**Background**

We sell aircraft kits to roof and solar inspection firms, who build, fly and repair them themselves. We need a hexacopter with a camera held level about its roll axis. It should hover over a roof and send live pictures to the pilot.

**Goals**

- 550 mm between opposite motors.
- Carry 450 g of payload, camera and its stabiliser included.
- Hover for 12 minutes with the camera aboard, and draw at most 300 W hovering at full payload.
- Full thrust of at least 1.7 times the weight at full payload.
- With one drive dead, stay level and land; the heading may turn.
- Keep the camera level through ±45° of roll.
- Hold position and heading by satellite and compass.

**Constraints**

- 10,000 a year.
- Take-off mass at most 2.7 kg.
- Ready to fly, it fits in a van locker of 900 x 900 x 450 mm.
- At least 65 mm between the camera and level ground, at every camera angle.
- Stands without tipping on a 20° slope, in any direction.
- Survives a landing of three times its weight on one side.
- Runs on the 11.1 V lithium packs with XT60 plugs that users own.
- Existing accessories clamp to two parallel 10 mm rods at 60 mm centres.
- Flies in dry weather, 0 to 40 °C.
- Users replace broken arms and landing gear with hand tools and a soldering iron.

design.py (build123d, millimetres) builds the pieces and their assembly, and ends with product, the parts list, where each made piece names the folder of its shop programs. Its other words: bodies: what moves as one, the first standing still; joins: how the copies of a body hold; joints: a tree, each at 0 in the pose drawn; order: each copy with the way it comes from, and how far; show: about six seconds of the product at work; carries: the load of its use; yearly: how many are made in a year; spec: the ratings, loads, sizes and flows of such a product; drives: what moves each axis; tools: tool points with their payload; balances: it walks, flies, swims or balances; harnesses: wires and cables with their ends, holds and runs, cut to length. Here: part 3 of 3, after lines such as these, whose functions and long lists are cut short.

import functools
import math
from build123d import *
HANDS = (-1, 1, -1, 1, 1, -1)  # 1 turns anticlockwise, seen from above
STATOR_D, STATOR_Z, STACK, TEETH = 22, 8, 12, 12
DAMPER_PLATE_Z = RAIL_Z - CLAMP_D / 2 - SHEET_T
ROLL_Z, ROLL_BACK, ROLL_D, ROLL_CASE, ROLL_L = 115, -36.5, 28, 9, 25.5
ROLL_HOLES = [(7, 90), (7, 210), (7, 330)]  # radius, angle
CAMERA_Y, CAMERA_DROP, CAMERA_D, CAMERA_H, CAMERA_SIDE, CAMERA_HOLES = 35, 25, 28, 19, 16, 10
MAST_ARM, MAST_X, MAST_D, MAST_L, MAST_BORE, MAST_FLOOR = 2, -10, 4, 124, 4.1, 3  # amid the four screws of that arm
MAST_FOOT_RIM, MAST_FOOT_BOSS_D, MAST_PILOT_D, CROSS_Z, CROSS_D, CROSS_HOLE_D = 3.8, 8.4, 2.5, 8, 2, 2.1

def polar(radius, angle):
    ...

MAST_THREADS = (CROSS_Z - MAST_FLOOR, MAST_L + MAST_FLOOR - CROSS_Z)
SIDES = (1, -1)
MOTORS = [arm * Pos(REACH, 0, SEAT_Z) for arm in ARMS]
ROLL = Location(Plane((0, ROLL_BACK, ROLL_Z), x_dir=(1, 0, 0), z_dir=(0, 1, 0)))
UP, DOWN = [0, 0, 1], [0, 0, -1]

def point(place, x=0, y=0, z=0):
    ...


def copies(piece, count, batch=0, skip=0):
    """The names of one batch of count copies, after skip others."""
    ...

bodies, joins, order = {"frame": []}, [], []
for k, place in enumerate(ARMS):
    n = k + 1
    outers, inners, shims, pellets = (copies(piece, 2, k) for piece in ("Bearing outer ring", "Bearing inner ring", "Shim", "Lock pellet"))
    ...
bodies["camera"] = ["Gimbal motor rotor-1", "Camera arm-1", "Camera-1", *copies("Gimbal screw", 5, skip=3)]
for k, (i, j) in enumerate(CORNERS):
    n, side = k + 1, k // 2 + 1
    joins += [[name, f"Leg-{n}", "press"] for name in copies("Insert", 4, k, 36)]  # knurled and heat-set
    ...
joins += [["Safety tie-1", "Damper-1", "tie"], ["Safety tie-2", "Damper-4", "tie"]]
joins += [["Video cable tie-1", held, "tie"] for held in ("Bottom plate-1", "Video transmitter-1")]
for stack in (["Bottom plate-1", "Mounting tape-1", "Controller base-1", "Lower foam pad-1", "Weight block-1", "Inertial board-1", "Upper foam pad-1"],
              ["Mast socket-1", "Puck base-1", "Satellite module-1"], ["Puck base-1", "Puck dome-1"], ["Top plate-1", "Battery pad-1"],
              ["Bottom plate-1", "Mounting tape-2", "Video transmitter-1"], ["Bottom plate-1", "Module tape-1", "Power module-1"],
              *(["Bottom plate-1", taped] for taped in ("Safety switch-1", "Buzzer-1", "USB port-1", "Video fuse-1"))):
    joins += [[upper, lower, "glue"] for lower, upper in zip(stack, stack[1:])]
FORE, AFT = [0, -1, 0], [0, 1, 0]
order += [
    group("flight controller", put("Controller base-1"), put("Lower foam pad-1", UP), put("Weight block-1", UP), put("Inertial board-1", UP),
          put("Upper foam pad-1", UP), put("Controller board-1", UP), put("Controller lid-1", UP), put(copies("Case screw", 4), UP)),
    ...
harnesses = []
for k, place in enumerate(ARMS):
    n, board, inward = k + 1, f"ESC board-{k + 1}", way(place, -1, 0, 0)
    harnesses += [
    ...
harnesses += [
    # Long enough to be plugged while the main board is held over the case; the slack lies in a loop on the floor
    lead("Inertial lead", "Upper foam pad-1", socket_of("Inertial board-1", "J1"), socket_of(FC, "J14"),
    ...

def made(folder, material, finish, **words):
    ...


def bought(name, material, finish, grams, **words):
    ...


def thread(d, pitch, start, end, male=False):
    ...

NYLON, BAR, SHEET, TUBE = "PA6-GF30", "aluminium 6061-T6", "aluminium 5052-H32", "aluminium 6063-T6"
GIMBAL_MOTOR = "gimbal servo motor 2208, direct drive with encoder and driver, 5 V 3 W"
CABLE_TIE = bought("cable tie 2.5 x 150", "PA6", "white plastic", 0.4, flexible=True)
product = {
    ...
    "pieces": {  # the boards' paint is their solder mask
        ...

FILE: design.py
        "Slot clamp": made("slot_clamp", NYLON, "black plastic"),
        "Leg screw": {"bought": "ISO4762 M2.5x10", "finish": "blackened steel"},
        "Hanger screw": {"bought": "ISO4762 M2.5x6", "finish": "blackened steel"},
        "Skid": made("skid", BAR, "black anodised"),
        "Skid screw": {"bought": "TAPPING 2.2x6.5", "finish": "blackened steel"},
        "Black skid sleeve": made("skid_sleeve", "foam", "black rubber"),
        "Red skid sleeve": made("skid_sleeve", "foam", "#b8303c rubber"),
        "Skid cap": made("skid_cap", "TPE", "black rubber"),
        "Payload rail": made("payload_rail", TUBE, "black anodised"),
        "Rail clamp": made("rail_clamp", "PA6", "black plastic"),
        "Clamp screw": {"bought": "ISO4762 M2.5x12", "finish": "blackened steel"},
        "Clamp nut": {"bought": "ISO10511 M2.5"},
        "Damper plate": made("damper_plate", SHEET, "aluminium"),
        "Damper": bought("gimbal damping ball 13 x 11", "silicone", "black rubber", 1.1),
        "Safety tie": CABLE_TIE | {"finish": "black plastic"},
        "Gimbal bracket": made("gimbal_bracket", SHEET, "aluminium"),
        "Gimbal motor stator": bought(GIMBAL_MOTOR, BAR, "aluminium", 24,
                                      threads=[thread(2.5, 0.45, (*polar(*hole), 0), (*polar(*hole), 5.5)) for hole in ROLL_HOLES]),
        "Gimbal motor rotor": bought(GIMBAL_MOTOR, BAR, "aluminium", 18,
                                     threads=[thread(2.5, 0.45, (*polar(*hole), ROLL_L), (*polar(*hole), ROLL_L - 5.5)) for hole in ROLL_HOLES]),
        "Camera arm": made("camera_arm", SHEET, "aluminium"),
        "Camera": bought("round video camera head, 5 V 0.6 W", BAR, "aluminium", 16,
                         threads=[thread(2.5, 0.45, (CAMERA_SIDE, 0, i * CAMERA_HOLES / 2), (CAMERA_SIDE - 5.5, 0, i * CAMERA_HOLES / 2)) for i in SIDES]),
        "Gimbal screw": {"bought": "ISO4762 M2.5x6", "finish": "blackened steel"},
        "Mounting tape": made("mounting_tape", "foam", "grey rubber"),
        "Video transmitter": bought("video transmitter with whip aerial and 5 V camera outlet, 11.1 V 2 W", BAR, "black plastic", 28),
        "Video cable tie": CABLE_TIE | {"finish": "black plastic"},
        "Video fuse": bought("in-line resettable fuse 1 A, sleeved, with two-wire leads", "PVC", "black plastic", 1.5),
        "Drive fuse": bought("surface-mount fuse 20 A 32 V, 10 x 3 x 3", "brass C360", "white plastic", 0.3),
        "Controller base": made("controller_base", "ABS", "dark grey plastic"),
        "Lower foam pad": made("lower_foam_pad", "foam", "grey rubber"),
        "Weight block": made("weight_block", "brass C360", "brass"),
        "Inertial board": made("inertial_board", "FR4", "green paint"),
        "Upper foam pad": made("upper_foam_pad", "foam", "grey rubber"),
        "Controller board": made("controller_board", "FR4", "green paint"),
        "Controller lid": made("controller_lid", "ABS", "#7a1c1c plastic"),
        "Case screw": {"bought": "TAPPING 2.2x9.5"},
        "Module tape": made("module_tape", "foam", "grey rubber"),
        "Power module": bought("power module, 90 A sensor with 5.3 V 3 A converter", "PVC", "#565c50 plastic", 18),
        "Safety switch": bought("safety push switch, 3.3 V", "ABS", "black plastic", 2),
        "Buzzer": bought("piezo buzzer 12 mm, 5 V", "ABS", "black plastic", 2),
        "USB port": bought("micro USB extension socket, 5 V", "PVC", "black plastic", 2),
        "Battery pad": made("battery_pad", "rubber EPDM", "black rubber"),
        "Battery": bought("lithium polymer battery 3S 11.1 V 6000 mAh 30C", "PVC", "#dcdcd8 plastic", 440),  # without its balance lead
        "Battery strap": bought("hook-and-loop strap 20 x 250", "fabric", "black fabric", 4),  # drawn as a closed loop
        "Mast socket": made("mast_socket", BAR, "aluminium"),
        "Mast": made("mast", BAR, "black anodised", threads=[thread(CROSS_D, 0.4, (MAST_D / 2, 0, z), (-MAST_D / 2, 0, z)) for z in MAST_THREADS]),
        "Mast screw": {"bought": "ISO4762 M2x5", "finish": "blackened steel"},
        "Mast foot": made("mast_foot", "aluminium A380", "aluminium"),
        "Mast foot screw": {"bought": "ISO4762 M2.5x8", "finish": "blackened steel"},
        "Puck base": made("puck_base", "ASA", "black plastic"),
        "Satellite module": bought("GNSS module with patch aerial and compass, 5 V 0.25 W", "FR4", "green paint", 16),
        "Puck dome": made("puck_dome", "ASA", "black plastic"),
    },
    "bodies": bodies,
    "joins": joins,
    "joints": [{"name": f"rotor {k + 1}", "type": "hinge", "on": "frame", "moves": f"rotor {k + 1}", "at": point(place, z=STATOR_Z), "axis": UP}
               for k, place in enumerate(MOTORS)]
    + [{"name": "gimbal roll", "type": "hinge", "on": "frame", "moves": "camera", "at": point(ROLL, z=ROLL_CASE), "axis": AFT, "range": [-45, 45]}],
    # 0.010 N m per ampere: 10 A rated, 15 A peak. Hover takes 5200 rpm and 0.05 N m; 8000 rpm takes 0.12 N m and lifts 7.8 N
    "drives": [{"joint": f"rotor {n}", "by": [f"Motor stator-{n}", f"Rotor ring-{n}"], "rated": 0.1, "peak": 0.15, "speed": 48000} for n in range(1, 7)]
    + [{"joint": "gimbal roll", "by": ["Gimbal motor stator-1", "Gimbal motor rotor-1"], "rated": 0.03, "peak": 0.05, "speed": 180}],
    "tools": [{"on": "Damper plate-1", "at": [0, 0, DAMPER_PLATE_Z], "payload_kg": 0.45}],  # gimbal and camera take 110 g of it
    "carries": [{"on": copies("Payload rail", 2), "newtons": 4.5}],
    "balances": True,
    "harnesses": harnesses,
    "order": order,
    "show": [{"move": {**{f"rotor {k + 1}": hand * 360 * turns for k, hand in enumerate(HANDS)}, "gimbal roll": roll}, "seconds": 1.5, "steady": True}
             for turns, roll in ((1, 0), (4, 45), (8, -45), (12, 0))],
    # Take-off mass: 1950 g as equipped, and an estimate of 110 g for gimbal and camera
    "spec": {"grams": 2060, "volts": 11.1, "watts": 300, "run_hours": 0.2},
}
